**Background**

A rental firm supplies small factories with assembly cells in which a person and a robot share one table. It needs a six-axis robot arm in a table cell, guarded by a safety line projected on the table. Each cell passes from customer to customer. Fitters who do not know it set it up, and programmers still learning will drive it into things.

**Goals**

- Carry 10 kg, gripper included, with its centre up to 70 mm beyond the tool flange and 50 mm off the flange's axis.
- Reach 1,101 mm from the upright axis to the wrist centre.
- Return to a taught point within ±0.05 mm.
- Turn at 270°/s or more on the first three axes, and at 400°/s or more on the wrist axes.
- Stop before a hand that crosses the line can reach the arm. No single fault may lose this function (ISO 13849-1, category 3).
- Leave the front of the table open, close the rear and the sides beside the arm, and give an emergency stop on each side.
- Leave nothing on the arm that snags. Give the tool 24 V, 2 A at the wrist.
- Take no damage when an axis creeps past its limit at full torque.
- Let the depot change any motor and re-zero the arm without a measuring machine.

**Constraints**

- 1,500 cells a year.
- At most 1.5 m wide, 1.9 m long and 2.8 m high; table top 800 to 900 mm above the floor.
- At most 300 kg with the arm. Taken apart, it passes a door 0.9 m by 2.0 m.
- Tool flange to ISO 9409-1-31.5-4-M5.
- Arm sealed to IP65; indoors, 5 to 40 °C, two shifts a day.
- The arm is rated at 325 V and 1,200 W. The firm's controller feeds it from single-phase 230 V; it stands beside the cell in its own cabinet and is not part of this job.
- Customers' floors may be drilled.

---

## What the load asks of each joint

The worst case is the arm stretched level. The load's centre is then 560 + 515 + 90 + 70 = 1,235 mm from the shoulder: 98.1 N × 1.235 m = 121 N m. The links add about 130 N m by estimate. Two-shift duty means that rated torque, not peak torque, must cover this.

| Axis | Holding, N m | Rated / peak, N m | Gear unit and its rating | Motor × ratio, before losses |
|---|---|---|---|---|
| A1 | none, acceleration only | 265 / 520 | size 40, 80:1, 268 | 4.3 × 80 = 344 |
| A2 | 250 | 265 / 520 | size 40, 80:1, 268 | 344 |
| A3 | 98 | 120 / 200 | size 32, 80:1, 153 | 2.0 × 80 = 160 |
| A4 | 17 | 34 / 74 | size 25, 50:1, 39 | 1.0 × 50 = 50 |
| A5 | 17 | 18 / 43 | size 17, 80:1, 22 | 0.32 × 81 = 26 |
| A6 | 5 | 7 / 18 | size 14, 50:1, 7 | 0.32 × 50 = 16 |

There is no counterbalance, so brakes hold the arm when power fails: 5 N m × 80 = 400 N m at A2 and 2 × 80 = 160 N m at A3.

## Choices that shape the arm and cell

| Question | Taken | Rejected, and why |
|---|---|---|
| Gears | strain wave units with crossed roller bearings | Planetary gears with 3 arcmin of play move the load 1.1 mm at full stretch |
| A2 size and ratio | 40, 80:1 | Size 32 is rated at 153 N m. At 100:1, 270°/s needs 4,500 rpm; the size allows 4,000 |
| Wrist motors | across the wrist, with belts | In line with A5, gear and motor take 32 + 98 = 130 mm, and the wrist's cheeks stand 90 mm apart |
| Links | cored aluminium castings | Milled from solid, the link starts as a block of 712 × 154 × 182 mm, 54 kg |
| Frame | bolted aluminium profile | 40 × 40 × 3 steel tube adds 1.3 kg/m and has no slots for panes and optics |

## Forks, motors and wrist

Shoulder and elbow are forks. The gear unit's bearing carries one side and a thin ball bearing the other. At A2 that bearing sits on a steel trunnion, and the motor stands free inside it. Gear and motor are 58 + 111 = 169 mm long and lie across the hub, reaching through the right ear to its cover.

The right prong of the elbow is a separate casting, so the finished forearm can be laid in from the side. Link and prong are bolted up on a mandrel through both elbow bores, then drilled for dowels. The wrist's two halves are paired the same way.

A4's gear size follows from tilt on its bearing: the load alone gives 98.1 × 0.458 = 45 N m. The wrist servomotors lie 45 mm apart. A5's belt drives its gear directly. A6's belt drives a cross shaft on the A5 axis and a mitre pair in the head.

## Running past a limit

A1 meets a 42CrMo4 pin in the base at 83 mm radius: 520 / 0.083 = 6.3 kN. A2 and A3 meet 16 mm steel bars held in both sides of their forks. A5 meets two buffer pads. Polyurethane takes a slow touch; a run at speed bends the pin or bars, which are then renewed.

A2's bar may bend even at a creep. At −191.7°, with the arm stretched out backwards, the link's lug loads it with the drive's 520 N m and the arm's 250 × cos 11.7° = 245 at a lever of 69 mm: 11.1 kN. The lug is 38 mm wide and ends 4 mm from the left ear, which bears 81/104 of that, 8.6 kN. The bending stress peaks 29.6 mm into the lug's width, at 8,600 × (4 + 29.6 / 2) / 402 = 402 MPa, which an unhardened ISO 2338 pin may not bear. Before release the bar must be of heat-treated steel, such as 42CrMo4.

A4 stops at 168.8° each way, where an 8 mm pin in the wrist meets the dog of a steel ring under the heads of its gear's screws. A software limit alone would leave the coil unprotected, and a pin and a dog on one circle allow less than ±180°, so the range is ±165°. The drive's 74 N m and the load's 17 make 91 N m: 91 / 0.04625 = 1.97 kN, 5 mm from the wrist's face. That bends the pin with 1,970 × 5 / 50.3 = 196 MPa and presses on the casting, over 12 mm, with 1,970 / (8 × 12) × (1 + 6 × 11 / 12) = 133 MPa, under the yield of both. Polyurethane finds no room here.

A1's pin absorbs only about 400 J: the stretched, loaded arm at full speed carries about as much and its motor's rotor adds more, so if the controller fails to brake, the pin can break and the arm swings on. Before release the stop must be enlarged for the whole energy, which has yet to be worked out, as has that on the bars of A2 and A3 and on A4's pin, and tested. A thicker pin must still clear the gear's flange, and it narrows A1's range: the present one is met only 0.6° past the ±170° limit.

## Wires inside, water outside

An outside hose pack would snag, so the harness runs through A1's hollow shaft, past the motors of A2 and A3, and through A4. It winds in a flat spiral at A1 and a coil at A4. Two couplings under the right prong's cover divide it for service. The tool's line ends in an M12 socket on the wrist.

Face seals close the gaps at A1 to A5, and A6's gear unit has its own seal. Foam gaskets, 1.5 mm thick, are squeezed to 1 mm under shoulder screws, so the covers carry only the foam's push.

## A table that does not rock

The arm stands on a 20 mm plate over two lengthwise bearers, which end on two cross bearers 700 mm apart. A peak of 520 N m puts 743 N on each cross bearer. Held only at its ends, a 1,220 mm bearer (94 cm⁴) sags 0.4 mm, and the stretched tool moves about 1.5 mm. Two centre legs therefore stand at the bearers. Diagonals brace all four sides, and six feet are anchored.

Polycarbonate panes close the rear and the sides as far as the portal. The front 660 mm of the table stays open. Projector and cameras hang from two booms, with the projector's lens 1,375 mm above the table. A two-channel evaluation unit reads both cameras. Its two relay contacts lie in series with both emergency stops.

## Materials and processes at 1,500 a year

| Pieces | Material | Process, and what it asks |
|---|---|---|
| Base, column, link, prong, arm and wrist housings, head | A356 | gravity die casting with sand cores, T6, milling; 1 to 2° of draft, about 6 mm walls on the large ones |
| Covers | PC-ABS | injection moulding; 2.5 mm walls |
| Gaskets | foam | die cutting |
| Motor housings, end shields | 6061-T6 | turning, milling |
| Shafts, nuts, trunnion, drive and tool flanges | C45 | turning, milling; bearing seats ground |
| A1 stop pin and dog | 42CrMo4 | turning; the dog's flats milled |
| A4 stop ring | 42CrMo4 | turning, milling |
| Cable tubes | acetal | turning |
| Mounting plate | 6061-T6 | laser cutting, milling |
| Small plates | 5052-H32; S235 for motor plates | laser cutting |
| Frame | 6063-T6 | extruded profile, sawn, drilled, anodised |
| Table top; panes | MDF; polycarbonate | routing |
| Resolver and trigger boards | FR4 | etching, placing |

High-pressure casting would break the sand cores that form the closed rooms. Gear units, stators, brakes, resolvers, servomotors, bearings, seals, belts, optics and the evaluation unit are bought.

## Assembly and depot work

1. Build the four main motors on the bench and bolt all but A2's to their gear units.
2. Fit A1 in the base, then the column. Set the link between the ears; add drive flange, trunnion, harness and motor.
3. Fit A4's drive and then its stop ring from the nose, plug the drive in through the empty elbow bore, then fit A3's. Lay in the forearm and close the fork with the prong.
4. Add wrist, head, belts and covers.
5. Level and anchor the frame; fit arm, panes and optics.

A slotted nut holds each main motor's shaft in its gear. A2's is reached through the left ear, and the motor then slides out to the right. Its brake goes with it, so the arm must hang from a hoist before the nut is loosened. A1's motor comes out under the foot, with the column off and the arm unbolted. A3's comes out with its gear once the forearm is off; A4's, which is unplugged through A3's empty bore, once A3's drive and the wrist are off too. A two-pin gauge fits 3 mm holes across each joint only at its reference angle; on A6, one pin uses the tool flange's pin hole. The axes are zeroed one by one: with A2 and A3 both at their reference angles, the forearm would strike the portal beam.

## Check against the brief

The model doesn't yet have the changes needed before release: it still has A1's present stop pin, A2's unhardened bar and the proud tool socket, and A6 has neither a stop nor a tool lead that pulls apart.

| Target | Verdict |
|---|---|
| 10 kg at 70 / 50 mm | To be tested: by estimate A2 holds it with only 15 N m in hand and A5 with about 1 N m, so the links must be weighed. Bearing life is open too |
| Reach 1,101 mm | Met: 25 + 560 + √(515² + 25²) = 1,101 mm |
| ±0.05 mm | To be tested |
| 270 and 400°/s | Designed for 300 and 450°/s at the lowest; A1 and A2 then run at their gears' 4,000 rpm limit. To be tested under load |
| Stop before contact; category 3 | Two channels provided; the line's distance from the arm must be worked out from stopping time and hand speed, and the effect of each single fault traced; stopping distance and category then to be tested |
| Open front, closed rear and sides, two stops | Met: 660 mm open in front, panes behind and beside the arm, a stop on the portal's post at each side |
| Nothing to snag | Missed at the wrist: the tool's socket stands 14 mm proud, and its lead runs outside. Before release the socket and its plug must be sunk in the wrist's flank, where room beside the coil is still to be found, and the buyer must say whether the lead may stay outside. |
| 24 V, 2 A at the wrist | Met only if the controller makes up the loss: in about 3 m of 0.25 mm² wire each way, 2 A × 6 m × 0.07 Ω/m = 0.8 V, and that of its own cable |
| Creeping past a limit | Open at A2 until its bar is of harder steel, and to be tested: A1 to A5 have stops, and by the sum above A4's bears the 91 N m of drive and load. A6 has none. No arm cable crosses it, but the tool's lead does: A6 needs a stop, or the lead a plug that pulls apart |
| Motor change and re-zeroing | Possible without a measuring machine, but A1, A3 and A4 need much dismantling, and A5 and A6 an opened wrist; zero accuracy to be tested |
| Size | Met: about 1,340 × 1,650 × 2,504 mm over feet, cables and screw heads |
| Table height | Met: 850 mm |
| 300 kg | Met by estimate: arm 55, frame profiles 117, panes 30, table top 27, the rest 25, together 254 kg; to be weighed |
| Door | Met: the rear pane, 1,240 × 1,590 mm, passes on edge |
| Tool flange | Met: four M5 on a 31.5 mm circle, spigot 40, recess 20, pin hole 5 mm |
| IP65, temperature, two shifts | To be tested |
| 325 V, 1,200 W | All six motors are rated for 325 V; power to be tested over a work cycle |
| 1,500 a year | Processes chosen for it |

Weak spots I accept:

- Link and prong can only be replaced as a pair, as can the wrist halves.
- Panes, portal and table keep the arm from using its full reach in every direction.

design.py (build123d, millimetres) builds the pieces and their assembly, and ends with product, the parts list, where each made piece names the folder of its shop programs. Its other words: bodies: what moves as one, the first standing still; joins: how the copies of a body hold; joints: a tree, each at 0 in the pose drawn; couples: gears, screws, belts and cables; cables: drawn only; order: each copy with the way it comes from, and how far; show: about six seconds of the product at work; yearly: how many are made in a year; spec: the ratings, loads, sizes and flows of such a product; drives: what moves each axis; tools: tool points with their payload; tolerances: datums, sizes and fits that matter, by piece. Part 1 of 5:

FILE: design.py
"""Six-axis arm, 10 kg and 1,101 mm, in a table cell with a projected safety line."""
import math
from collections import namedtuple
from functools import cache

from build123d import *


# ---------------------------------------------------------------- axes and pose
TABLE_Z = 850  # table top above the floor
A2_OUT, A2_UP = 25, 400  # shoulder axis from the middle of the foot
LINK = 560  # A2 to A3
A4_UP = 25  # forearm axis above A3
FOREARM = 515  # A3 to the wrist centre
HAND = 90  # wrist centre to the tool flange
WRIST_AT = 215  # A3 to the joint face of A4
MASTERING = {"A1": 0, "A2": -90, "A3": 90, "A4": 0, "A5": 0, "A6": 0}
POSE = {"A1": 2.5, "A2": -26, "A3": 86, "A4": 0, "A5": 14, "A6": 0}  # as the controller counts
LIMITS = {"A1": (-170, 170), "A2": (-190, 45), "A3": (-120, 156), "A4": (-165, 165), "A5": (-120, 120), "A6": (-350, 350)}

AT_BASE = Pos(0, 0, TABLE_Z)
AT_COLUMN = AT_BASE * Rot(0, 0, -POSE["A1"])
AT_LINK = AT_COLUMN * Pos(A2_OUT, 0, A2_UP) * Rot(0, POSE["A2"], 0)
AT_ARM = AT_LINK * Pos(LINK, 0, 0) * Rot(0, POSE["A3"], 0)
AT_WRIST = AT_ARM * Pos(0, 0, A4_UP) * Rot(POSE["A4"], 0, 0)
AT_HEAD = AT_WRIST * Pos(FOREARM, 0, 0) * Rot(0, POSE["A5"], 0)
AT_FLANGE = AT_HEAD * Rot(POSE["A6"], 0, 0)

# ---------------------------------------------------------------- ways to build
UP = (Align.CENTER, Align.CENTER, Align.MIN)
DOWN = (Align.CENTER, Align.CENTER, Align.MAX)
SUB = Mode.SUBTRACT


def left(y, x=0, z=0):
    """A face that looks along +y. Its own x is x, its own y is -z."""
    return Plane((x, y, z), x_dir=(1, 0, 0), z_dir=(0, 1, 0))


def right(y, x=0, z=0):
    """A face that looks along -y. Its own x is x, its own y is z."""
    return Plane((x, y, z), x_dir=(1, 0, 0), z_dir=(0, -1, 0))


def top(z, x=0, y=0):
    return Plane((x, y, z), x_dir=(1, 0, 0), z_dir=(0, 0, 1))


def under(z, x=0, y=0):
    return Plane((x, y, z), x_dir=(1, 0, 0), z_dir=(0, 0, -1))


def front(x, y=0, z=0):
    return Plane((x, y, z), x_dir=(0, 1, 0), z_dir=(1, 0, 0))


def rear(x, y=0, z=0):
    return Plane((x, y, z), x_dir=(0, -1, 0), z_dir=(-1, 0, 0))


def polar(r, angle):
    return r * math.cos(math.radians(angle)), r * math.sin(math.radians(angle))


def circle_of(pcd, count, start=0):
    return tuple(polar(pcd / 2, start + 360 * k / count) for k in range(count))


def both(*spots):
    """Each spot, and its mirror image across the first axis."""
    return tuple((u, s * v, *more) for u, v, *more in spots for s in (1, -1))


def normals(rounds):
    """The outward direction of each straight that joins a round (u, v, radius) to the next, anticlockwise. A negative radius is a hollow."""
    return [math.degrees(math.atan2(b[1] - a[1], b[0] - a[0]) - math.acos((a[2] - b[2]) / math.dist(a[:2], b[:2]))) for a, b in zip(rounds, rounds[1:] + rounds[:1])]


def arcs_of(rounds):
    """For each round: centre, radius, the direction at which its arc starts, and its sweep."""
    if len(rounds) == 1:
        return [(Vector(rounds[0][:2]), rounds[0][2], 90, 360)]
    ways = normals(rounds)
    return [(Vector(u, v), r, ways[k - 1], (ways[k] - ways[k - 1]) % 360 - 360 * (r < 0)) for k, (u, v, r) in enumerate(rounds)]


def outline(rounds, inset=0):
    """The face that a string drawn round the rounds encloses."""
    arcs = [[c + Vector(polar(r - inset, a + sweep * t)) for t in (0, 0.5, 1)] for c, r, a, sweep in arcs_of(rounds)]
    if len(rounds) == 1:
        return Face(Wire.make_circle(rounds[0][2] - inset, top(0, *rounds[0][:2])))
    return Face(Wire([e for a, b in zip(arcs, arcs[1:] + arcs[:1]) for e in (Edge.make_three_point_arc(*a), Edge.make_line(a[2], b[0]))]))


def eased(corners):
    """Lines and arcs through corners (u, v) or (u, v, radius)."""
    edges, here = [], Vector(corners[0][:2])
    for a, b, c in zip(corners, corners[1:], corners[2:]):
        p, radius = Vector(b[:2]), b[2] if len(b) > 2 else 0
        to, on = (Vector(a[:2]) - p).normalized(), (Vector(c[:2]) - p).normalized()
        half = math.radians(to.get_angle(on)) / 2
        leg = radius / math.tan(half)
        edges.append(Edge.make_line(here, p + to * leg))
        if radius:
            edges.append(Edge.make_three_point_arc(p + to * leg, p + (to + on).normalized() * (radius / math.sin(half) - radius), p + on * leg))
        here = p + on * leg
    return [*edges, Edge.make_line(here, Vector(corners[-1][:2]))]


def shape_of(corners):
    """The face inside a closed run of corners; the first one is sharp."""
    return Face(Wire(eased([*corners, corners[0]])))


def slab(rounds, flank, at=Plane.XY):
    """The outline of rounds, raised along a flank of (height, inset, edge radius): draft, crown and rounded edges in one."""
    arcs, side, faces = arcs_of(rounds), eased([(-row[1], row[0], *row[2:]) for row in flank]), []
    stand = lambda c, r, a: Plane(c + Vector(polar(r, a)), x_dir=polar(1, a), z_dir=polar(1, a - 90))
    for (c, r, a, sweep), (c2, r2, a2, _) in zip(arcs, arcs[1:] + arcs[:1]):
        run = stand(c2, r2, a2).origin - stand(c, r, a2).origin
        for edge in side:
            faces.append(Face.revolve(stand(c, r, a) * edge, abs(sweep), Axis(c, (0, 0, sweep))))
            if len(arcs) > 1:
                faces.append(Face.extrude(stand(c, r, a2) * edge, run))
    faces += [Pos(0, 0, row[0]) * outline(rounds, row[1]) for row in (flank[0], flank[-1])]
    return at * Solid(Shell(faces)).fix()


def oval(wide, high, corner, lean=15):
    """A section with four crowned sides and round corners, by its half sizes; a circle where the three are equal."""
    s, c = math.sin(math.radians(lean)), 1 - math.cos(math.radians(lean))
    w, h = wide - corner, high - corner
    crown, side = (w * s - h * c) / (s * s - c * c), (h * s - w * c) / (s * s - c * c)
    a, b = Vector(crown * s, side * s), Vector(polar(corner, lean))
    quarter = [Vector(wide, 0), a + b, a + Vector(polar(corner, 45)), a + Vector(b.Y, b.X), Vector(0, high)]
    half = quarter[:4] + [Vector(-p.X, p.Y) for p in quarter[:0:-1]]
    points = half + [-p for p in half]
    return Wire([Edge.make_three_point_arc(points[k - 1], points[k], points[k + 1]) for k in range(0, 16, 2)])


def pod(rows, wall=0, steps=14):
    """A smooth body along x through rows (x, z, half width, half height, corner radius, tilt); with wall, the room inside it."""
    rates = [[(v - u) / (b[0] - a[0]) for u, v in zip(a, b)] for a, b in zip(rows, rows[1:])]
    slopes = [rates[0], *([2 * p * q / (p + q) if p * q > 0 else 0 for p, q in zip(a, b)] for a, b in zip(rates, rates[1:])), rates[-1]]
    sections = []
    for i in range(steps + 1):  # even steps on curves that never overshoot the rows
        at = rows[0][0] + (rows[-1][0] - rows[0][0]) * i / steps
        k = max(n for n in range(len(rates)) if rows[n][0] <= at + 1e-9)
        step = rows[k + 1][0] - rows[k][0]
        t = (at - rows[k][0]) / step
        x, z, w, h, r, tilt = [(1 + 2 * t) * (1 - t) ** 2 * a + t * t * (3 - 2 * t) * b + step * t * (1 - t) * ((1 - t) * p - t * q) for a, b, p, q in zip(rows[k], rows[k + 1], slopes[k], slopes[k + 1])]
        sections.append(Pos(x, 0, z) * Rot(0, tilt, 0) * (Plane.YZ * oval(w - wall, h - wall, r - wall)))
    return Solid.make_loft(sections)


def spun(corners, at=Plane.XY):
    """A solid of revolution about z, from corners (radius, z) or (radius, z, edge radius)."""
    return at * Solid.revolve(Plane.XZ * shape_of(corners), 360, Axis.Z)


def prism(face, low, high, at=Plane.XY):
    return at * Solid.extrude(Pos(0, 0, low) * face, (0, 0, high - low))


def block(x0, x1, y0, y1, z0, z1):
    return Solid.make_box(x1 - x0, y1 - y0, z1 - z0, Plane((x0, y0, z0)))


def plug(d, low, high, at=Plane.XY):
    return at * Solid.make_cylinder(d / 2, high - low, top(low))


def band(inner, outer, low, high, at=Plane.XY):
    """A ring between two radii."""
    return spun([(inner, low), (outer, low), (outer, high), (inner, high)], at)


def rise(length, degrees):
    return length * math.tan(math.radians(degrees))


# ---------------------------------------------------------------- machined features: each starts at its face and goes into the piece
PITCH = {3: 0.5, 4: 0.7, 5: 0.8, 6: 1, 8: 1.25, 10: 1.5, 12: 1.75, 16: 1.5}
CLEAR = {3: 3.4, 4: 4.5, 5: 5.5, 6: 6.6, 8: 9, 10: 11}
LEAD_IN = 0.5
TIGHT, SLIP = 0.02, 0.03  # on diameters: what is pressed, and what is bonded or slid together
TINY_K5, SMALL_K5, LARGE_K5 = 0.005, 0.01, 0.015  # seats of ball bearings, to 10, to 18 and to 50 across
CENTRE = ((0, 0),)
Drilled = namedtuple("Drilled", "name face spots d depth point", defaults=(20,))  # point: slope of the drill's tip
PRESS_POINT = 31  # of the drills that go through a jig
Tapped = namedtuple("Tapped", "name face spots d depth")  # drilled three pitches deeper
Reamed = namedtuple("Reamed", "name face spots d depth")  # drilled 2 deeper
Pocket = namedtuple("Pocket", "name face spots d depth")
Seat = namedtuple("Seat", "name face spots d depth")  # H7, with a lead-in
Groove = namedtuple("Groove", "name face spots d depth")  # for a circlip; depth: of its floor
Track = namedtuple("Track", "name face spots d depth")  # for an O-ring in a face; d: of its middle
Rebate = namedtuple("Rebate", "name face spots d depth")  # seat of a face seal; d: of the spigot that centres it
CLIP_T, CLIP_W, TRACK_W, REBATE_W = 1.2, 1.3, 4, 6
Window = namedtuple("Window", "name face rounds inset depth")


def pilot_of(hole):
    """Diameter and depth of the drill that goes before a tap or a reamer."""
    if isinstance(hole, Tapped):
        return round(hole.d - PITCH[hole.d] + 0.01, 1), hole.depth + 3 * PITCH[hole.d]
    return (round(hole.d - 0.2, 1), hole.depth + 2) if isinstance(hole, Reamed) else (hole.d, hole.depth)


def span_of(groove):
    """Inner and outer radius of a groove in a face."""
    r = groove.d / 2
    return (r, r + REBATE_W) if isinstance(groove, Rebate) else (r - TRACK_W / 2, r + TRACK_W / 2)


def machine(features):
    """Cuts the features from the part that is being built."""
    for f in features:
        if isinstance(f, Window):
            add(prism(outline(f.rounds, f.inset), -f.depth, 0, f.face), mode=SUB)
            continue
        r, (drill, deep) = f.d / 2, pilot_of(f)
        if isinstance(f, (Track, Rebate)):
            add(band(*span_of(f), -f.depth, 0, f.face), mode=SUB)
            continue
        if isinstance(f, Pocket):
            wall = [(r, 0), (r, -f.depth), (0, -f.depth)]
        elif isinstance(f, Groove):
            wall = [(1, 0), (1, CLIP_W - f.depth), (r, CLIP_W - f.depth), (r, -f.depth), (0, -f.depth)]
        elif isinstance(f, Seat):
            wall = [(r + LEAD_IN, 0), (r, -LEAD_IN), (r, -f.depth), (0, -f.depth)]
        else:
            step = [] if isinstance(f, Drilled) else [(r, -f.depth), (drill / 2, -f.depth)]
            wall = [(r, 0), *step, (drill / 2, -deep), (0, -deep - rise(drill / 2, f.point if isinstance(f, Drilled) else 20))]
        with Locations(f.face):
            with Locations(*f.spots):
                add(spun([(0, 0), *wall]), mode=SUB)


# ---------------------------------------------------------------- gear units and motors
# A gear unit lies along z with its output face at z = 0 and its input at +z. Its gear set is of a stock size; housing and output are made to the arm's drawing.
Ring = namedtuple("Ring", "pcd count m")
Gear = namedtuple("Gear", "size ratio out_d out_t out_ring recess body_d body_from flange_d flange_from seat ring spigot length pitch_d bore dowels")
Dowel = namedtuple("Dowel", "d length proud")
DOWEL_6, DOWEL_4, DOWEL_3 = Dowel(6, 16, 6), Dowel(4, 10, 4), Dowel(3, 8, 3)
# At full speed the inputs turn 4000 (size 40), 4400 (32), 3750 (25), 6075 (17) and 4500 rpm (14); in grease these sizes allow 4000, 4800, 5600, 7300 and 8500
GEAR_40 = Gear(40, 80, 100, 18, Ring(64, 10, 8), 50, 120, 3, 148, 26, 40, Ring(135, 12, 6), 114, 58, 102, 38, (DOWEL_6, DOWEL_4))
GEAR_32 = Gear(32, 80, 78, 15, Ring(56, 8, 6), 34, 95, 5, 113, 20, 30, Ring(104, 12, 4), 95, 48, 81, 28, (DOWEL_6, DOWEL_4))
GEAR_25 = Gear(25, 50, 66, 14, Ring(42, 8, 5), 34, 83, 5, 100, 19, 28, Ring(91, 12, 4), 83, 46, 64, 28, (DOWEL_4, DOWEL_4))
GEAR_17 = Gear(17, 80, 48, 10, Ring(36, 6, 4), 16, 58, 4, 74, 9, 16, Ring(66, 8, 3), 58, 32, 43, 8, (DOWEL_3, DOWEL_3))
GEAR_14 = Gear(14, 50, 52, 9, Ring(47, 6, 3), 16, 56, 1, 70, 2, 8, Ring(63, 8, 3), 56, 28, 36, 8, (DOWEL_3, DOWEL_3))
PILOT = 2  # an output stands this deep in its link
SEAL_GAP, SEAL_SUNK = 2, 1  # between two links; the seals of the forks sit in rebates
SEALS = {"A1": (198, 186), "A2": (161, 153), "A3": (124, 116.5), "A4": (115, 104), "A5": (82, 77)}
FORKS, LIP_TRACK = ("A2", "A3", "A5"), 8

# A motor lies along z with its mounting face at z = 0 and its brake at +z.
Tail = namedtuple("Tail", "brake_d brake_l pcd resolver_d")
Motor = namedtuple("Motor", "od stator stack gap_d rotor_bore journal bearing bore pilot nose reach seal ties key tail")  # nose and reach: to the wave generator's far face, and to the end of the seal's land
LARGE_TAIL, SMALL_TAIL = Tail(84, 22, 75, 66), Tail(60, 22, 53, 46)
LARGE_SEAL, SMALL_SEAL, SEAL_AT = (35, 45, 7), (25, 32, 5), 4  # shaft seals in the outputs, this far under their faces
INPUT_SEAL, CROSS_SEAL = (10, 14, 3), (12, 24, 5)  # keep the head's grease from the belts of A5 and A6
MOTOR_85 = Motor(110, 85, 42, 63, 51, 40, 52, 29, 60, 26, GEAR_40.length - SEAL_AT, LARGE_SEAL, Ring(97, 4, 5), 6, LARGE_TAIL)
MOTOR_70 = Motor(88, 70, 30, 51, 40, 30, 42, 20, 50, 24, GEAR_32.length - SEAL_AT, SMALL_SEAL, Ring(79, 4, 4), 4, SMALL_TAIL)
MOTOR_60 = Motor(78, 60, 20, 45, 36, 30, 42, 20, 50, 22, GEAR_25.length - SEAL_AT, SMALL_SEAL, Ring(69, 4, 4), 4, SMALL_TAIL)
THIN_W = 8  # support bearing of A3; that of A2 is 4.5 x 5 x 1/4 inch
A2_BEARING, A3_BEARING, A5_BEARING, BEVEL_BEARING, INPUT_BEARING = (114.3, 127, 6.35), (90, 106, THIN_W), (30, 42, 7), (12, 24, 6), (8, 16, 5)
SNAP_DEEP, SNAP_W = 0.9, 2.3  # flat snap rings: depth of the groove, and width of the wire


def spots_of(ring):
    return circle_of(ring.pcd, ring.count, 180 / ring.count)


def dowel_seat(face, ring, dowel, side=1, depth=0):
    """The pilot centres a flange; one dowel on its bolt circle clocks it. It is pressed into the bare link and slides into the gear unit, whose bearing so takes no pressing force."""
    return Reamed("dowel", face, [(side * ring.pcd / 2, 0)], dowel.d - TIGHT, depth or dowel.length - dowel.proud)


def dowel_hole(face, ring, dowel, depth):
    return Drilled("dowel", face, [(ring.pcd / 2, 0)], dowel.d + 0.1, depth)


def seal_seat(name, face):
    return Rebate("seat of the face seal", face, CENTRE, SEALS[name][1], SEAL_SUNK)


def lip_track(name, face, stock):
    """The cast ring on a fork's inner face that is milled away to give a seal's lip its track."""
    r = SEALS[name][0] / 2
    return band(r + 0.8 - LIP_TRACK, r + 0.8, -1, stock, face)


GAUGE_D, GAUGE_DEEP = 3, 2


def gauge_hole(axis, r, angle, along):
    """Mastering: a gauge with two pins drops into a pair of these across a joint only at that axis's reference angle. axis: a plane whose z is the joint's axis."""
    return Drilled("gauge hole", Plane(axis.location * Rot(0, 0, angle) * front(r + 1, 0, along).location), CENTRE, GAUGE_D, GAUGE_DEEP + 1, PRESS_POINT)


# ---------------------------------------------------------------- the skin
WALL = 6  # of the large castings
DRAFT = 2  # of cast and moulded flanks
STOCK = 1.5  # on faces that are milled
FOAM, GASKET = 1.5, 1  # as cut, and as squeezed under the shoulder screws

FOOT, FOOT_T, FOOT_R, FOOT_BOLTS = 208, 20, 14, 170
BASE_H, BASE_R = 207, 99
BOX_BACK, BOX_HALF, BOX_H, BOX_R = -212, 74, 194, 16


@cache
def base_skin(stock=0):
    c = FOOT / 2 - FOOT_R
    foot = slab([(c, -c, FOOT_R), (c, c, FOOT_R), (-c, c, FOOT_R), (-c, -c, FOOT_R)], [(-stock, -rise(stock, DRAFT)), (FOOT_T, rise(FOOT_T, DRAFT), 3), (FOOT_T, 8)])
    blend = spun([(0, FOOT_T - 4), (FOOT / 2 + 5, FOOT_T - 4), (FOOT / 2 + 5, FOOT_T + 0.3), (FOOT / 2 - 2.2, FOOT_T + 0.8, 6), (FOOT / 2 - 2.6, FOOT_T + 9), (0, FOOT_T + 9)])
    blend &= slab([(c, -c, FOOT_R), (c, c, FOOT_R), (-c, c, FOOT_R), (-c, -c, FOOT_R)], [(FOOT_T - 5, 1), (FOOT_T + 10, 2.6)])
    barrel = spun([(0, 1), (FOOT / 2 - 1.5, 1), (BASE_R - rise(stock, 1), BASE_H + stock), (0, BASE_H + stock)])
    x, y = BOX_BACK + BOX_R, BOX_HALF - BOX_R
    box = slab([(-40, -y, BOX_R), (-40, y, BOX_R), (x, y, BOX_R), (x, -y, BOX_R)], [(-stock, -rise(stock, 1.5)), (BOX_H, rise(BOX_H, 1.5), 8), (BOX_H, 15)])
    return foot.fuse(barrel, blend, box)


DISC_Z, DISC_R, DISC_RIM, DOME_TOP = 209, 100, 227, 264
DOME_FLAT = Plane((DISC_R, 0, 212), x_dir=(0, 1, 0), z_dir=(1, 0, 1))  # clears the link until its buffer is squeezed flat
EAR_IN, EAR_OUT, EAR_R, EAR_TAPER = 52, 114, 83.5, 9.5
EAR_LEAD = (1.5, 2)  # a chamfer leads the lips of the seals in between the ears
EAR = [(A2_OUT, A2_UP, EAR_R), (-140, 290, -90), (-66, 192, 20), (90, 192, 20), (150, 285, -80)]
BOWL = ((0, 213, 93), (A2_OUT, 500, 205))  # the ears flare from the disc: x, z and radius, below and above


def bowl(wall=0):
    return Solid.make_loft([Wire.make_circle(r - wall, top(z, x)) for x, z, r in BOWL], ruled=True)


def disc_skin(stock=0):
    return spun([(0, DISC_Z - stock), (DISC_R, DISC_Z - stock), (DISC_R, DISC_RIM, 9), (74, 241, 40), (55, DOME_TOP, 4), (0, DOME_TOP + 1)]).split(DOME_FLAT, Keep.BOTTOM)


def ear_flank(stock=0, wall=0):
    return EAR_OUT + stock, wall + EAR_TAPER * (1 + stock / (EAR_OUT - EAR_IN - EAR_LEAD[0]))


@cache
def column_skin(stock=0):
    ear = slab(EAR, [(EAR_IN, EAR_LEAD[1]), (EAR_IN + EAR_LEAD[0], 0), ear_flank(stock)], Plane.XZ) & bowl()
    return disc_skin(stock).fuse(ear, ear.mirror(Plane.XZ))


HUB_HALF, HUB_R, LINK_R = 50, 83, 68
FORK_IN, FORK_OUT, FORK_FROM, FORK_FULL = 63, 104, 325, 384
CROTCH, PRONG_Y, PRONG_X = 395, -35, 303
LINK_SIDE = [(0, 0, HUB_R), (200, -LINK_R - 400, -400), (LINK, 0, LINK_R), (200, LINK_R + 400, -400)]
LINK_EDGE = 5
LUG, LUG_R, LUG_Y = polar(98, 64), 10, 30  # stop lug of A2 on top of the hub, at its left edge
LUG_ROUNDS = [(*LUG, LUG_R), (LUG[0] * 0.55, LUG[1] * 0.55, 2.4 * LUG_R)]


def link_plan(inset=0, stock=0):
    """The link seen from above: hub and neck, then the flare to the fork."""
    neck, out, shift = HUB_HALF - inset, FORK_OUT + stock - inset, inset * 0.4
    half = [(FORK_FROM + shift, neck, 55 + inset), (FORK_FULL + shift + stock, out), (2 * LINK, out)]
    return shape_of([(-LINK, neck), *half, *[(x, -y, *r) for x, y, *r in half[::-1]], (-LINK, -neck)])


@cache
def fork_gap(wall=0):
    """The gap of the fork, its lips eased as far as the round ends, and the scoop under the crotch into which the forearm folds."""
    def trough(floor, far, near, side):
        return [(floor + 500, near - side, near), (floor + 500, side - far, far), (floor + far, side - far, far), (floor + near - 2, near - side, near)]
    lips = [(-105, -44 - wall), (-61, -wall, 8), (61, -wall, 8), (105, -44 - wall)]
    folded = Pos(LINK, 0, 0) * Rot(0, LIMITS["A3"][1] + 2 - 90, 0)
    ends = [plug(2 * LINK_R + 8, FORK_IN + wall, 2 * FORK_OUT, face(0, LINK)) for face in (left, right)]
    return slab(trough(CROTCH, 50, 26, FORK_IN), lips).cut(*ends).fuse(prism(outline(trough(-44, 20, 20, FORK_IN - 0.5), -wall), -420, -110, folded))


@cache
def link_skin(stock=0, wall=0):
    crown = rise(FORK_OUT + 10, DRAFT) + wall
    whole = slab(LINK_SIDE, [(-FORK_OUT - 10, crown), (0, wall), (FORK_OUT + 10, crown)], Plane.XZ) & prism(link_plan(wall, stock), -150, 150)
    rim = [e for e in whole.edges() if HUB_HALF - wall - 1 < abs(e.center().Y) < FORK_OUT - wall - 1 and e.length > 25 and e.bounding_box().size.X > 5]
    return whole.fillet(LINK_EDGE - wall / 6, rim)


def hub_rim():
    """Keeps the hub's sides flat out to the rim, for the face seals."""
    return slab([(0, 0, HUB_R + 0.6)], [(-HUB_HALF, rise(HUB_HALF, DRAFT)), (0, 0), (HUB_HALF, rise(HUB_HALF, DRAFT))], Plane.XZ)


def stop_lug():
    return slab(LUG_ROUNDS, [(LUG_Y, -0.5), (HUB_HALF - 2, 0, 3), (HUB_HALF - 2, 5)], left(0)).mirror(Plane.XY)


ARM_HALF, ARM_HUB_R, ARM_END, ARM_END_R = 61, 63, WRIST_AT - 2, 59
ARM_TILT, ARM_BACK = 15, 62  # the rear face leans back, this far from A3
ARM_FACE = Plane(Rot(0, ARM_TILT, 0) * rear(-ARM_BACK, 0, 4).location)
ARM_REAR = (58, 54, 16)  # half width, half height and corner of the rear face
ARM_ROWS = [(ARM_FACE.origin.X, ARM_FACE.origin.Z, *ARM_REAR, ARM_TILT), (-10, 20, 59.5, 63, 14, 10), (45, 22, 59.5, 63, 14, 3), (110, 24, 59, 60, 14, 0), (175, A4_UP, 59, 59, 20, 0), (ARM_END, A4_UP, ARM_END_R, ARM_END_R, ARM_END_R, 0)]


def between(first, last, stock):
    """What lies between two end faces; as cast they carry stock, and draft to both sides."""
    ends = [prism(shape_of([(-300, -900), (300, -900), (300, stock + 1.2 - rise(300, 1.2)), (0, stock + 1.2), (-300, stock + 1.2 - rise(300, 1.2))]), -300, 300, face * Rot(90, 0, 0)) if stock else prism(outline([(0, 0, 300)]), -900, 0, face) for face in (first, last)]
    return ends[0] & ends[1]


@cache
def arm_skin(stock=0):
    hub = slab([(0, 0, ARM_HUB_R + 2)], [(-ARM_HALF, 2), (0, 0), (ARM_HALF, 2)], Plane.XZ)
    rows = [(ARM_ROWS[0][0] - 4, *ARM_ROWS[0][1:]), *ARM_ROWS[1:-1], (ARM_END + 4, *ARM_ROWS[-1][1:])]
    return pod(rows).fuse(hub) & between(ARM_FACE, front(ARM_END, 0, A4_UP), stock)


WRIST_R, CHEEK_IN, CHEEK_OUT, CHEEK_R = 59, 45, 59, 50
THROAT, SIDE_Y, SIDE_X = 454, -35, 224
WRIST_ROWS = [(WRIST_AT - 4, 0, WRIST_R, WRIST_R, WRIST_R, 0), (245, 0, 59, 58, 26, 0), (280, 0, 58, 57, 18, 0), (330, 0, 57, 57, 17, 0), (400, 0, 57, 57, 15, 0), (480, 0, 58, 50, 13, 0), (575, 0, 58, 48, 13, 0)]
BELT_CASE = [(FOREARM + 4, 0, 44), (372, 20.5, 23), (372, -20.5, 23)]
SOCKET_FACE, SOCKET_BOSS = left(55.5, 322, 22), (21, 4)  # diameter and height of the boss that carries the user socket's O-ring where the flank falls away


@cache
def wrist_skin(stock=0):
    nose = slab([(FOREARM, 0, CHEEK_R + 1), (200, 200, 20), (200, -200, 20)], [(-70, 2.5), (0, 0), (70, 2.5)], Plane.XZ)
    pad = slab(BELT_CASE, [(40, -0.7), (CHEEK_OUT + stock, rise(stock, DRAFT))], Plane.XZ)
    boss = slab([(0, 0, SOCKET_BOSS[0] / 2)], [(z, rise(z, DRAFT)) for z in (-SOCKET_BOSS[1], stock)], SOCKET_FACE)
    return (pod(WRIST_ROWS) & nose).fuse(pad, pad.mirror(Plane.XZ), boss) & between(rear(WRIST_AT), front(2 * FOREARM), stock)


def wrist_gap(wall=0):
    """Between the cheeks; the throat falls back above and below, where the head swings past."""
    def at(y, back):
        throat = both((THROAT - wall - back, 27 - wall / 4), (THROAT - wall - back - 27, 81 - wall / 4), (2 * FOREARM, 81))
        return Wire.make_polygon([(x, y, z) for x, z in throat[::2] + throat[::-2]])
    return Solid.make_loft([at(-CHEEK_IN - wall, 2), at(CHEEK_IN + wall, 0)], ruled=True)


HEAD_HALF, HEAD_R, NOSE_END, NOSE_R = 43, 43, 71, 35.5


@cache
def head_skin(stock=0):
    hub = slab([(0, 0, HEAD_R)], [(-HEAD_HALF, 1.5), (0, 0), (HEAD_HALF, 1.5)], Plane.XZ)
    return hub.fuse(spun([(0, 5), (39, 5), (36.5, 48, 80), (NOSE_R, NOSE_END + stock), (0, NOSE_END + stock)], front(0)))


# ---------------------------------------------------------------- the castings
A1_OUT = DISC_Z + PILOT  # height of A1's output face
DECK = A1_OUT - GEAR_40.seat
FLOOR_D, FLOOR_T, FLOOR_HOLE, FLOOR_SCREWS = 146, 3, 116, circle_of(131, 6)  # the A1 motor's plugs and the harness's spiral are reached through this hole
FOOT_SEAL, FOOT_CORD, FOOT_GROOVE = 155, 3, 2.3  # O-ring under the foot
FLOOR_AT, SADDLE_AT = 6, (-19, -33)
FOOT_SPOTS = both((FOOT_BOLTS / 2, FOOT_BOLTS / 2), (-FOOT_BOLTS / 2, FOOT_BOLTS / 2))
FOOT_SEAT = FOOT_T - 1
WEB = 14  # under the flanges of the gear units
PLATE_FACE, PLATE_T = rear(BOX_BACK + 7, 0, 98), 5  # the connector plate closes the back of the box
PLATE = [(38, -58, 20), (38, 58, 20), (-38, 58, 20), (-38, -58, 20)]
PLATE_RIM = 12
PLATE_SCREWS = both((52, 55), (-52, 55), (0, 72)) + ((52, 0), (-52, 0))
# The stops back up the limits that the controller watches: a polyurethane sleeve takes a slow touch, and a tough steel pin, which is then renewed, bends under a run at speed
# A1's pin stands in the base, and a steel dog under the column's left ear meets it at 170.6 degrees each way. It bears the drive's 6.3 kN, bends over its step at 13 to 17 kN and takes about 400 J;
# its thicker shank and the dog then press on their sockets with 170 MPa at most, under the castings' yield
A1_STOP, A1_STOP_WAY, STOP_SLEEVE = 83, 60, (18, 11)
STOP_NOSE, STOP_SHANK, STOP_STEP = (14, 32.5), (17, 50), DECK + 3  # diameter and length of each part of the pin, and the height of its step
DOG_AT, DOG_SHANK, DOG_BLADE = 82, (20, 28), (9, 11)
STOP_SPOT = polar(A1_STOP, 180 + A1_STOP_WAY)
BASE_EARTH, A1_GAUGE = (-30, -91), -62
BASE_CUTS = [
    Pocket("floor plate recess", under(0), CENTRE, FLOOR_D + 1, FLOOR_AT),
    Track("groove for the foot's O-ring", under(0), CENTRE, FOOT_SEAL + TRACK_W, FOOT_GROOVE),
    Tapped("floor plate screws", under(FLOOR_AT), FLOOR_SCREWS, 4, 11),
    Pocket("gear seat", top(DECK + 3), CENTRE, GEAR_40.flange_d + 4, 3),
    Seat("gear bore", top(DECK), CENTRE, GEAR_40.spigot, 22),
    Tapped("gear screws", top(DECK), spots_of(GEAR_40.ring), 6, WEB + 3),
    dowel_seat(top(DECK), GEAR_40.ring, GEAR_40.dowels[1]),
    Pocket("seat of the stop pin", top(STOP_STEP + 4), [STOP_SPOT], STOP_SHANK[0] + 2, 4),
    Reamed("stop pin", top(STOP_STEP), [STOP_SPOT], STOP_SHANK[0] - TIGHT, STOP_SHANK[1]),
    Drilled("foot bolts", under(0), FOOT_SPOTS, CLEAR[10], FOOT_T + 1),
    Pocket("seats of the foot bolts", top(FOOT_T + 1), FOOT_SPOTS, 21, FOOT_T + 1 - FOOT_SEAT)]
BASE_HOLES = [Tapped("plate screws", PLATE_FACE, PLATE_SCREWS, 4, 15), Tapped("earth screw", PLATE_FACE, [BASE_EARTH], 4, 6), gauge_hole(top(0), BASE_R, A1_GAUGE, BASE_H - 6)]


@cache
def base_core():
    r, hole, bore = BASE_R - WALL, FLOOR_HOLE / 2, GEAR_40.spigot / 2 - 2
    barrel = spun([(0, -22), (hole - 2, -22), (hole, -2), (hole, 15, 2), (r + 2.5, 15, 6), (r + 0.5, DECK - WEB, 6), (bore, DECK - WEB, 3), (bore, DECK + STOCK), (r, DECK + STOCK, 5), (r, BASE_H + 2), (r - 2, BASE_H + 25), (0, BASE_H + 25)])
    y, back = BOX_HALF - BOX_R, PLATE_FACE.origin.X + 8 + 8
    box = slab([(-110, -y, 10), (-110, y, 10), (back + 2, y, 10), (back + 2, -y, 10)], [(8, 8), (8, 0, 5), (BOX_H - WALL, 4, 5), (BOX_H - WALL, 9.5)])
    way = slab([(-50, -50, 14), (-50, 50, 14), (-140, 50, 14), (-140, -50, 14)], [(14, 9), (14, 0, 5), (DECK - WEB - 1, 1, 5), (DECK - WEB - 1, 9)])
    bosses = [plug(d, low, high, top(0, *STOP_SPOT)) for d, low, high in ((STOP_SHANK[0] + 15, STOP_STEP - STOP_SHANK[1] - 1, DECK), (STOP_SHANK[0] + 12, DECK, STOP_STEP))]
    return barrel.fuse(box, way, prism(outline(PLATE, PLATE_RIM), -16, 3, PLATE_FACE)).cut(*bosses)


def make_base():
    with BuildPart() as base:
        add(base_skin())
        split(bisect_by=PLATE_FACE, keep=Keep.BOTTOM)
        add(base_core(), mode=SUB)
        machine(BASE_CUTS + BASE_HOLES)
    return base.part


A2_OUTPUT = HUB_HALF  # y of A2's output face
DRIVE_FLANGE_D, DRIVE_FLANGE_T, DRIVE_SPIGOT, DRIVE_RING = 122, 9, 92, Ring(106, 12, 6)
EAR_WALL = EAR_IN + 14
EAR_WINDOW = 129
EAR_COVER = [(0, 0, 73.5), (0, -84, 30)]
EAR_SCREWS = tuple((*polar(68, a), a) for a in (55, 125, 195, 345)) + ((0, -108, 270),)
COLUMN_FLOOR, COLUMN_BORE, COLUMN_SEAT, DOME_HOLE = A1_OUT + 11, 48, 80, 80
DOME_SEAT = DOME_TOP - 1
BAR_D, BUFFER_D, A2_BAR, A3_BAR = 16, 22, 180, 160  # the stops of A2 and A3 are bars that lie in both sides of their forks
# A2's bar is bonded in from the left; the cover's gasket crosses its chamfered end, so the groove there is filled flush with flange sealant
A2_STOP = (A2_OUT - 13.5, A2_UP - 113)  # the link's flank meets its buffer at 46 degrees, its lug at -191.7
A2_GAUGE = 172
LEFT_EAR, RIGHT_EAR = Plane((A2_OUT, EAR_OUT, A2_UP), x_dir=(-1, 0, 0), z_dir=(0, 1, 0)), right(-EAR_OUT, A2_OUT, A2_UP)
COLUMN_CUTS = [
    Seat("gear pilot", under(DISC_Z), CENTRE, GEAR_40.out_d, PILOT),
    Pocket("cable hole", under(A1_OUT), CENTRE, COLUMN_BORE, 14),
    Drilled("gear screws", under(A1_OUT), spots_of(GEAR_40.out_ring), CLEAR[8], 14),
    dowel_seat(under(A1_OUT), GEAR_40.out_ring, GEAR_40.dowels[0], depth=13),
    Reamed("stop dog", under(DISC_Z), [polar(DOG_AT, -A1_STOP_WAY)], DOG_SHANK[0] - TIGHT, DOG_SHANK[1]),
    *[Pocket("window", ear, CENTRE, EAR_WINDOW, EAR_OUT - EAR_WALL) for ear in (LEFT_EAR, RIGHT_EAR)],
    *[Tapped("cover screws", ear, [s[:2] for s in EAR_SCREWS], 3, 11) for ear in (LEFT_EAR, RIGHT_EAR)],
    Seat("drive flange bore", LEFT_EAR.offset(EAR_WALL - EAR_OUT), CENTRE, DRIVE_SPIGOT, EAR_WALL - EAR_IN + 1),
    Tapped("drive flange screws", LEFT_EAR.offset(EAR_WALL - EAR_OUT), spots_of(DRIVE_RING), 6, EAR_WALL - EAR_IN + 3),
    Seat("bearing seat", RIGHT_EAR.offset(EAR_WALL - EAR_OUT), CENTRE, A2_BEARING[1], EAR_WALL - EAR_IN + 1)]  # the outer ring floats in it
COLUMN_HOLES = [Drilled("stop bar", left(EAR_OUT, *A2_STOP), CENTRE, BAR_D + 0.1, A2_BAR + 0.5, PRESS_POINT), dowel_seat(LEFT_EAR.offset(EAR_WALL - EAR_OUT), DRIVE_RING, DOWEL_4, -1, EAR_WALL - EAR_IN + 1),
                gauge_hole(top(0), DISC_R, A1_GAUGE + MASTERING["A1"], DISC_Z + 6), gauge_hole(right(0, A2_OUT, A2_UP), EAR_R - 1, A2_GAUGE, EAR_IN + 7)]


@cache
def column_core():
    ear = slab(EAR, [(EAR_WALL + STOCK, 13), (EAR_WALL + STOCK, 7.5, 3), (EAR_OUT - 10, 13, 3), (EAR_OUT - 10, 18)], Plane.XZ) & bowl(7) & block(-200, 200, -200, 200, 236, 600)
    window = spun([(0, EAR_WALL + 3), (EAR_WINDOW / 2 - 2, EAR_WALL + 3), (EAR_WINDOW / 2 - 2, EAR_OUT + 22), (0, EAR_OUT + 24)], right(0, A2_OUT, A2_UP))
    low = COLUMN_FLOOR + STOCK
    dome = spun([(0, DISC_Z - 24), (COLUMN_BORE / 2 - 2, DISC_Z - 22), (COLUMN_BORE / 2 - 2, low), (71, low, 3), (66, 238, 10), (47, DOME_TOP - 7), (DOME_HOLE / 2, DOME_TOP - 7), (DOME_HOLE / 2, DOME_SEAT), (DOME_HOLE / 2 + 3.5, DOME_SEAT), (DOME_HOLE / 2 + 3.5, DOME_TOP + 5), (0, DOME_TOP + 5)])
    duct = slab([(-12, 240, 12), (22, 240, 12)], [(30, 0), (EAR_WALL + 14, 0, 5), (EAR_WALL + 14, 8)], Plane.XZ).fuse(slab([(-12, 262, 14), (-12, 243, 14), (22, 243, 14), (22, 262, 14)], [(EAR_IN + 6, 8), (EAR_IN + 6, 0, 5), (EAR_WALL + 18, 0, 5), (EAR_WALL + 18, 8)], Plane.XZ))
    side = ear.fuse(window, duct)
    bores = plug(A2_BEARING[1] - 5, EAR_IN - 8, EAR_WALL + 5, right(0, A2_OUT, A2_UP)), plug(DRIVE_SPIGOT - 4, EAR_IN - 8, EAR_WALL + 5, left(0, A2_OUT, A2_UP))
    return dome.fuse(side, side.mirror(Plane.XZ), *bores).cut(plug(DOG_SHANK[0] + 14, DISC_Z, DISC_Z + DOG_SHANK[1] + 10, top(0, *polar(DOG_AT, A1_STOP_WAY))), plug(BAR_D + 10, EAR_WALL, EAR_WALL + 6, right(0, *A2_STOP)))


def make_rotating_column():
    with BuildPart() as column:
        add(column_skin())
        add(column_core(), mode=SUB)
        machine(COLUMN_CUTS + COLUMN_HOLES)
        with Locations((0, 0, COLUMN_FLOOR)):  # seat of the screw heads, cut from behind
            Cylinder(COLUMN_SEAT / 2, 5, align=UP, mode=SUB)
    return column.part


A2_SEAT = A2_OUTPUT - GEAR_40.seat
A2_WEB = A2_SEAT - WEB
# The support bearing of A2 is pressed on a steel trunnion, which is piloted and screwed in the hub's right wall and stands clear of the motor
SLEEVE_SEAT, SLEEVE_WALL, SLEEVE_FLANGE_D, SLEEVE_FLANGE_T, SLEEVE_RING = HUB_HALF - 4, 8, 126.5, 3, Ring(120.5, 12, 3)
A3_OUTPUT = FORK_IN + PILOT
PRONG_WALL = FORK_IN + 13
LINK_COVER = [(0, 0, 64), (-146, 42, 22), (-146, -42, 22)]
LINK_WINDOW = [(0, 0, 43), (-132, 26, 17), (-132, -26, 17)]
LINK_SCREWS = tuple((u, v, math.copysign(90, v), wider) for u, v, wider in both((-141, 51, 0), (-76, 51, 2.5), (-10, 51, 0))) + ((49, -16, -18),)
LEFT_PRONG, RIGHT_PRONG = left(FORK_OUT, LINK), right(-FORK_OUT, LINK)
PRONG_SCREWS = ((322, 53), (376, 50), (319, -27), (378, 2))
PRONG_DOWELS = ((349, 53), (336, -27))
PRONG_SEAT, PRONG_HOLE = PRONG_Y - 12, (347, 14, 34)
A3_STOP, BAR_BOSS = (LINK - 113, 4), 85  # the arm housing's flat belly and back meet its buffer at 157.2 and -121.4 degrees
COUPLING_AT, COUPLING_FLOOR, A3_GAUGE = ((LINK - 116, 30.5), (LINK - 116, -27)), -FORK_IN - 10, 0  # power and signals part here, under the right cover
PRONG_EARTH = both((LINK - 60, 8))  # the earth lead comes to one screw, and goes on from the other
SPLIT = 0.3  # open seam where a bolted half ends
flipped = lambda spots: [(u, -v) for u, v, *_ in spots]
LINK_CUTS = [
    Pocket("gear room", left(HUB_HALF + 1), CENTRE, GEAR_40.flange_d + 2, HUB_HALF + 1 - A2_SEAT),
    Seat("gear bore", left(A2_SEAT), CENTRE, GEAR_40.spigot, 20),
    Tapped("gear screws", left(A2_SEAT), spots_of(GEAR_40.ring), 6, WEB + 3),
    dowel_seat(left(A2_SEAT), GEAR_40.ring, GEAR_40.dowels[1]),
    *[seal_seat("A2", face) for face in (left(HUB_HALF), right(-HUB_HALF))],
    Tapped("cover screws", LEFT_PRONG, [s[:2] for s in LINK_SCREWS], 4, 12),
    Seat("gear pilot", right(FORK_IN, LINK), CENTRE, GEAR_32.out_d, PILOT),
    Pocket("seats of the screw heads", left(PRONG_WALL + 3, LINK), spots_of(GEAR_32.out_ring), 12, 3),
    Pocket("way for the motor", right(-HUB_HALF), CENTRE, MOTOR_85.od + 2, HUB_HALF - SLEEVE_SEAT + SLEEVE_WALL + 1),
    Seat("trunnion seat", right(-HUB_HALF), CENTRE, SLEEVE_FLANGE_D, HUB_HALF - SLEEVE_SEAT),
    Tapped("trunnion screws", right(-SLEEVE_SEAT), spots_of(SLEEVE_RING), SLEEVE_RING.m, SLEEVE_WALL + 1.5),
    Drilled("gear screws", right(A3_OUTPUT, LINK), spots_of(GEAR_32.out_ring), CLEAR[6], 14),
    dowel_seat(right(A3_OUTPUT, LINK), GEAR_32.out_ring, GEAR_32.dowels[0], depth=14),
    Pocket("stop bar", right(FORK_IN - 1), [A3_STOP], BAR_D + 0.5, A3_BAR / 2 + 1.5 - FORK_IN),
    Tapped("prong screws", right(PRONG_Y), PRONG_SCREWS, 8, 16),
    Drilled("hole in the lug", left(HUB_HALF), flipped([LUG]), 5, HUB_HALF - LUG_Y + 1)]
# Link and prong are bolted up on a mandrel that fills both bores of A3; their dowel holes are then drilled and reamed through both, and they stay a pair
LINK_DOWELS = Drilled("prong dowels", right(PRONG_Y), PRONG_DOWELS, DOWEL_6.d - TIGHT, 10, PRESS_POINT)
PRONG_DOWEL_HOLES = LINK_DOWELS._replace(face=right(PRONG_SEAT), depth=PRONG_Y - PRONG_SEAT + LINK_DOWELS.depth)
LINK_CLAMP = Drilled("vents, and holes for clamping screws", left(PRONG_WALL + STOCK, LINK), both((-44, 20)), CLEAR[6], PRONG_WALL - FORK_IN + 4)
LINK_HOLES = [gauge_hole(right(0), HUB_R - 1, A2_GAUGE + MASTERING["A2"], HUB_HALF - 7), gauge_hole(left(0, LINK), LINK_R - 2.5, -A3_GAUGE, FORK_IN + 7)]
PRONG_CUTS = [
    Pocket("screw pockets", right(-FORK_OUT - 1), PRONG_SCREWS, 14.5, FORK_OUT + 1 + PRONG_SEAT),
    Tapped("cover screws", RIGHT_PRONG, [s[:2] for s in LINK_SCREWS], 4, 12),
    Drilled("prong screws", left(PRONG_Y), flipped(PRONG_SCREWS), CLEAR[8], 14),
    Pocket("way for the reamer", right(-FORK_OUT + 20), PRONG_DOWELS, 7, FORK_OUT - 20 + PRONG_SEAT),
    Pocket("stop bar", left(1 - FORK_IN), flipped([A3_STOP]), BAR_D + 0.5, A3_BAR / 2 + 1.5 - FORK_IN),
    Drilled("pegs of the couplings", right(COUPLING_FLOOR), COUPLING_AT, 5, 6.5),
    Window("seat of the earth screws", right(-PRONG_WALL - 2), [(x + back, z, 6.5) for (x, z), back in zip(PRONG_EARTH[::-1] + PRONG_EARTH, (0, 0, -8, -8))], 0, 2),
    Tapped("earth screws", right(-PRONG_WALL), PRONG_EARTH, 4, 6),
    Seat("bearing seat", left(-FORK_IN, LINK), CENTRE, A3_BEARING[1], THIN_W + 1.5),
    Pocket("bearing shoulder", left(-FORK_IN - THIN_W, LINK), CENTRE, A3_BEARING[1] - 4, 8)]


@cache
def link_core():
    """The room of the whole link, right prong included."""
    room = link_skin(0, WALL) - fork_gap(WALL + 1)
    kept = [plug(2 * HUB_R - 4, A2_WEB, 60, left(0)), plug(SLEEVE_FLANGE_D + 7, SLEEVE_SEAT - SLEEVE_WALL, 60, right(0)), block(PRONG_X - 8, CROTCH + 40, PRONG_SEAT - 1, PRONG_Y + 10, -80, 80),
            plug(132, -PRONG_WALL - STOCK, PRONG_WALL + STOCK, left(0, LINK)),
            *[block(FORK_FULL, 2 * LINK, *span, -80, 80) for span in ((FORK_OUT - 10, 200), (-200, 10 - FORK_OUT))],
            *[plug(23, -PRONG_Y - 23, FORK_OUT, right(0, x, z)) for x, z in PRONG_SCREWS],
            *[slab([(x, z, 9), (x, math.copysign(90, z), 25)], [(-PRONG_Y, 0), (FORK_OUT, 0)], Plane.XZ) for x, z in PRONG_DOWELS], *[plug(11, -PRONG_Y - 15, -PRONG_Y, right(0, *spot)) for spot in PRONG_DOWELS],
            plug(BAR_D + 13, -BAR_BOSS, BAR_BOSS, left(0, *A3_STOP)), *[plug(14, FORK_IN, -COUPLING_FLOOR, right(0, *spot)) for spot in COUPLING_AT]]
    for solid in kept:
        room = room - solid
    r, bore, hole = GEAR_40.flange_d / 2 - 1, GEAR_40.spigot / 2 - 2, MOTOR_85.od / 2 - 1
    hub = spun([(0, -75), (hole - 2, -75), (hole, -HUB_HALF), (hole, -30), (bore, -30), (bore, A2_SEAT + STOCK), (r, A2_SEAT + STOCK), (r, HUB_HALF), (r - 2, 75), (0, 75)], left(0))
    windows = [slab(LINK_WINDOW, [(-14, 0), (STOCK + 1, 0), (22, 2)], face) for face in (LEFT_PRONG, RIGHT_PRONG)]
    return room.fuse(hub, *windows, plug(PRONG_HOLE[2], -PRONG_Y - 14, 3 - PRONG_SEAT, right(0, *PRONG_HOLE[:2])), plug(A3_BEARING[1] - 8, FORK_IN - 1, PRONG_WALL + 4, right(0, LINK)))


def make_link_arm():
    with BuildPart() as link:
        add(link_skin())
        add(hub_rim())
        add(stop_lug())
        add(fork_gap(), mode=SUB)
        add(block(PRONG_X, 2 * LINK, -200, PRONG_Y, -100, 100), mode=SUB)
        add(link_core(), mode=SUB)
        machine([*LINK_CUTS, LINK_CLAMP, LINK_DOWELS, *LINK_HOLES])
    return link.part


def make_link_prong():
    with BuildPart() as prong:
        add(link_skin() & block(PRONG_X + SPLIT, 2 * LINK, -200, PRONG_Y, -100, 100))
        add(fork_gap(), mode=SUB)
        add(link_core(), mode=SUB)
        machine([*PRONG_CUTS, PRONG_DOWEL_HOLES])
    return prong.part


A3_SEAT = A3_OUTPUT - GEAR_32.seat
A4_OUTPUT = WRIST_AT + PILOT
A4_SEAT = A4_OUTPUT - GEAR_25.seat
TRUNNION_END, TRUNNION_STEP, TRUNNION_BORE, DATUM_L = FORK_IN + THIN_W + 2, FORK_IN + 1, 82, 6
ARM_WINDOW = [(22, -24, 14), (22, 24, 14), (-4, 24, 14), (-4, -24, 14)]
ARM_SCREWS = tuple((46 * a, 40 * b, math.degrees(math.atan2(b, a))) for a in (1, -1) for b in (1, -1))
ARM_EARTH = ((-28, 34), (-28, 22))  # beside the window
USER_PAIR, USER_BOSS, USER_PLATE_R = ((0, 13), (0, -13)), 11, 16
ARM_PAD, ARM_CROWN, A4_GAUGE = top(82, 60), 78, 73
# A pin in the wrist meets a dog at 168.8 degrees each way; the dog stands on a ring under the heads of A4's gear screws, and bears 2 kN from drive and load
A4_STOP, A4_PIN = 46.25, Dowel(8, 20, 8)  # the pin's distance from the axis
A4_RING, A4_DOG = (84, 100, 4), (10, 15)  # bore, outside and thickness of the ring; width of the dog, and height over all

ARM_CUTS = [
    Pocket("gear room", left(ARM_HALF + 1), CENTRE, GEAR_32.flange_d + 1, ARM_HALF + 1 - A3_SEAT),
    Seat("gear bore", left(A3_SEAT), CENTRE, GEAR_32.spigot, 17),
    Tapped("gear screws", left(A3_SEAT), spots_of(GEAR_32.ring), 4, WEB + 2),
    dowel_seat(left(A3_SEAT), GEAR_32.ring, GEAR_32.dowels[1]),
    *[seal_seat("A3", face) for face in (left(ARM_HALF), right(-ARM_HALF))],
    Seat("datum bore", right(-TRUNNION_END), CENTRE, TRUNNION_BORE, DATUM_L),  # cut with the trunnion; the gear bore is set out from it
    Pocket("gear room", front(ARM_END, 0, A4_UP), CENTRE, GEAR_25.flange_d + 2, ARM_END - A4_SEAT),
    Seat("gear bore", front(A4_SEAT, 0, A4_UP), CENTRE, GEAR_25.spigot, 17),
    Tapped("gear screws", front(A4_SEAT, 0, A4_UP), spots_of(GEAR_25.ring), 4, WEB + 2),
    dowel_seat(front(A4_SEAT, 0, A4_UP), GEAR_25.ring, GEAR_25.dowels[1], -1),
    Window("service window", ARM_FACE, ARM_WINDOW, 0, 14),
    Tapped("cover screws", ARM_FACE, [s[:2] for s in ARM_SCREWS], 4, 10),
    Tapped("earth screws", ARM_FACE, ARM_EARTH, 4, 6),
    Window("pad", ARM_PAD.offset(5), [(0, 14, 11), (0, -14, 11)], 0, 5),
    Tapped("user threads", ARM_PAD, USER_PAIR, 5, 8)]
ARM_HOLES = [gauge_hole(left(0), ARM_CROWN, -A3_GAUGE - MASTERING["A3"], ARM_HALF - 25), gauge_hole(front(0, 0, A4_UP), ARM_END_R, A4_GAUGE, ARM_END - 6)]


def trunnion(stock=0):
    """Carries the support bearing of A3."""
    r = (A3_BEARING[0] - SLIP) / 2
    if stock:
        return spun([(0, 50), (r + 5, 50), (r + 4, TRUNNION_END + stock), (0, TRUNNION_END + stock)], right(0))
    return spun([(0, 50), (r + 2.5, 50), (r + 2.5, TRUNNION_STEP), (r, TRUNNION_STEP), (r, TRUNNION_END - LEAD_IN), (r - LEAD_IN, TRUNNION_END), (0, TRUNNION_END)], right(0))


def pad_backing(pad, wall, deep):
    """Behind a user pad: metal of the wall's thickness, and a boss for each thread."""
    return [prism(outline([(*spot, USER_PLATE_R) for spot in USER_PAIR]), -wall, 10, pad), *[plug(USER_BOSS, -deep, 0, pad * Pos(*spot)) for spot in USER_PAIR]]


@cache
def arm_core():
    room = pod(ARM_ROWS, 5) & between(ARM_FACE.offset(-8), front(A4_SEAT - WEB), 0)
    room = room.fuse(spun([(0, -52), (55, -52, 5), (55, 30), (0, 30)], left(0)) & between(ARM_FACE.offset(-7), front(200), 0))
    for solid in (plug(124, A3_SEAT - WEB, 70, left(0)), plug(122, 54.5, 70, right(0)), *pad_backing(ARM_PAD, 5, 13), *[plug(14, -15, 0, ARM_FACE * Pos(*s[:2])) for s in ARM_SCREWS]):
        room = room - solid
    r, bore, hole = GEAR_32.flange_d / 2 - 1.5, GEAR_32.spigot / 2 - 2, TRUNNION_BORE / 2
    hub = spun([(0, -98), (hole - 2, -98), (hole, -TRUNNION_END - 2), (hole, -55, 11), (53, -54.7), (53, -45), (bore, -45), (bore, A3_SEAT + STOCK), (r, A3_SEAT + STOCK), (r, ARM_HALF), (r - 2, 85), (0, 85)], left(0))
    r, bore = GEAR_25.flange_d / 2 - 1, GEAR_25.spigot / 2 - 2
    return room.fuse(hub, spun([(0, A4_SEAT - 20), (bore, A4_SEAT - 20), (bore, A4_SEAT + STOCK), (r, A4_SEAT + STOCK), (r, ARM_END + 25), (0, ARM_END + 27)], front(0, 0, A4_UP)))


def make_arm_housing():
    with BuildPart() as arm:
        add(arm_skin())
        add(trunnion())
        add(arm_core(), mode=SUB)
        machine(ARM_CUTS + ARM_HOLES)
    return arm.part


A5_OUTPUT = CHEEK_IN + PILOT
BELT_FLOOR, BELT_RIM = 54, 8  # y of the floor that carries the motor plates
A5_MOTOR_X, A6_MOTOR_X = FOREARM - 88.5, FOREARM - 133.5  # for belts of 237 and 327
SERVO, SERVO_L = 40, 98
PLATE_SLOTS = both((8, 28), (-8, 28))
WRIST_SCREWS = both((381, 39.5), (453, 40), (525, 39.5))
WRIST_SCREWS = tuple((x, z, math.copysign(90, z)) for x, z in WRIST_SCREWS) + ((353, 0, 180),)
SIDE_SCREWS, SIDE_DOWELS, SIDE_SEAT = both((238, 41), (316, 46), (404, 47.5)), ((256, -43), (392, -46.5)), SIDE_Y - 7
WRIST_FLOOR, WRIST_BORE, THROAT_HOLE, THROAT_SEAT = A4_OUTPUT + 9, 32, 52, THROAT - 2
WRIST_SEAT, A5_GAUGE = 53, -45
WRIST_PAD = top(55, 313)
WRIST_EARTH, EARTH_SEAT = (370, 29), BELT_FLOOR - 8  # on a boss inside the left wall
A5_PAD, A5_STOPS = (10, 2), [Plane((THROAT - 7.5, 0, 40 * s), x_dir=(-0.5, 0, s), z_dir=(1, -1 / CHEEK_IN, 0.5 * s)) for s in (1, -1)]  # on the throat's slopes; the head meets them at 122 degrees


def motor_window(x):
    half = SERVO / 2 - 3
    return [(x + half + 1, -half + 1, 5), (x + half + 1, half - 1, 5), (x - half - 1, half - 1, 5), (x - half - 1, -half + 1, 5)]


def belt_side(face, x):
    return [Window("belt room", face.offset(CHEEK_OUT), BELT_CASE, BELT_RIM, CHEEK_OUT - BELT_FLOOR),
            Window("motor window", face.offset(BELT_FLOOR), motor_window(x), -0.5, 9),
            Tapped("motor plate screws", face.offset(BELT_FLOOR), [(x + u, v) for u, v in PLATE_SLOTS], 4, 9),
            Tapped("cover screws", face.offset(CHEEK_OUT), [s[:2] for s in WRIST_SCREWS], 3, 9)]


WRIST_CUTS = [
    Seat("gear pilot", rear(WRIST_AT), CENTRE, GEAR_25.out_d, PILOT),
    Drilled("gear screws", rear(A4_OUTPUT), spots_of(GEAR_25.out_ring), CLEAR[5], 13),
    dowel_seat(rear(A4_OUTPUT), GEAR_25.out_ring, GEAR_25.dowels[0], depth=11),
    Reamed("stop pin", rear(WRIST_AT), [(0, A4_STOP)], A4_PIN.d - TIGHT, 13),  # through the floor
    Pocket("cable hole", rear(A4_OUTPUT), CENTRE, WRIST_BORE, 12),
    Pocket("seat of the plug", front(THROAT + 1), CENTRE, THROAT_HOLE + 6, THROAT + 1 - THROAT_SEAT),
    Pocket("access hole", front(THROAT_SEAT), CENTRE, THROAT_HOLE, 6),
    *belt_side(left(0), A5_MOTOR_X),
    Tapped("earth screw", left(BELT_FLOOR), flipped([WRIST_EARTH]), 4, BELT_FLOOR - EARTH_SEAT + 3),
    Pocket("seat of the earth screw", right(EARTH_SEAT - 24), [WRIST_EARTH], 13, 24),
    Seat("gear pilot", right(CHEEK_IN, FOREARM), CENTRE, GEAR_17.out_d, PILOT),
    Drilled("gear screws", right(A5_OUTPUT, FOREARM), spots_of(GEAR_17.out_ring), CLEAR[4], 9),
    dowel_seat(right(A5_OUTPUT, FOREARM), GEAR_17.out_ring, GEAR_17.dowels[0], depth=8),
    Drilled("input shaft", right(A5_OUTPUT, FOREARM), CENTRE, INPUT_BEARING[1] - 2.5, 9),
    Seat("input bearing", right(A5_OUTPUT, FOREARM), CENTRE, INPUT_BEARING[1], INPUT_BEARING[2] + 0.2),
    Tapped("side screws", right(SIDE_Y), SIDE_SCREWS, 5, 11),
    Pocket("seat of the socket", SOCKET_FACE.offset(4), CENTRE, 22, 4),
    Tapped("user socket", SOCKET_FACE, CENTRE, 16, 13),
    Window("pad", WRIST_PAD.offset(3), [(0, 14, 9), (0, -14, 9)], 0, 3),
    Tapped("user threads", WRIST_PAD, USER_PAIR, 5, 7)]
# The wrist's halves are paired in the same way, on a mandrel in both bores of A5
WRIST_DOWELS = Drilled("side dowels", right(SIDE_Y), SIDE_DOWELS, DOWEL_4.d - TIGHT, 7, PRESS_POINT)
SIDE_DOWEL_HOLES = WRIST_DOWELS._replace(face=right(SIDE_SEAT), depth=SIDE_Y - SIDE_SEAT + WRIST_DOWELS.depth)
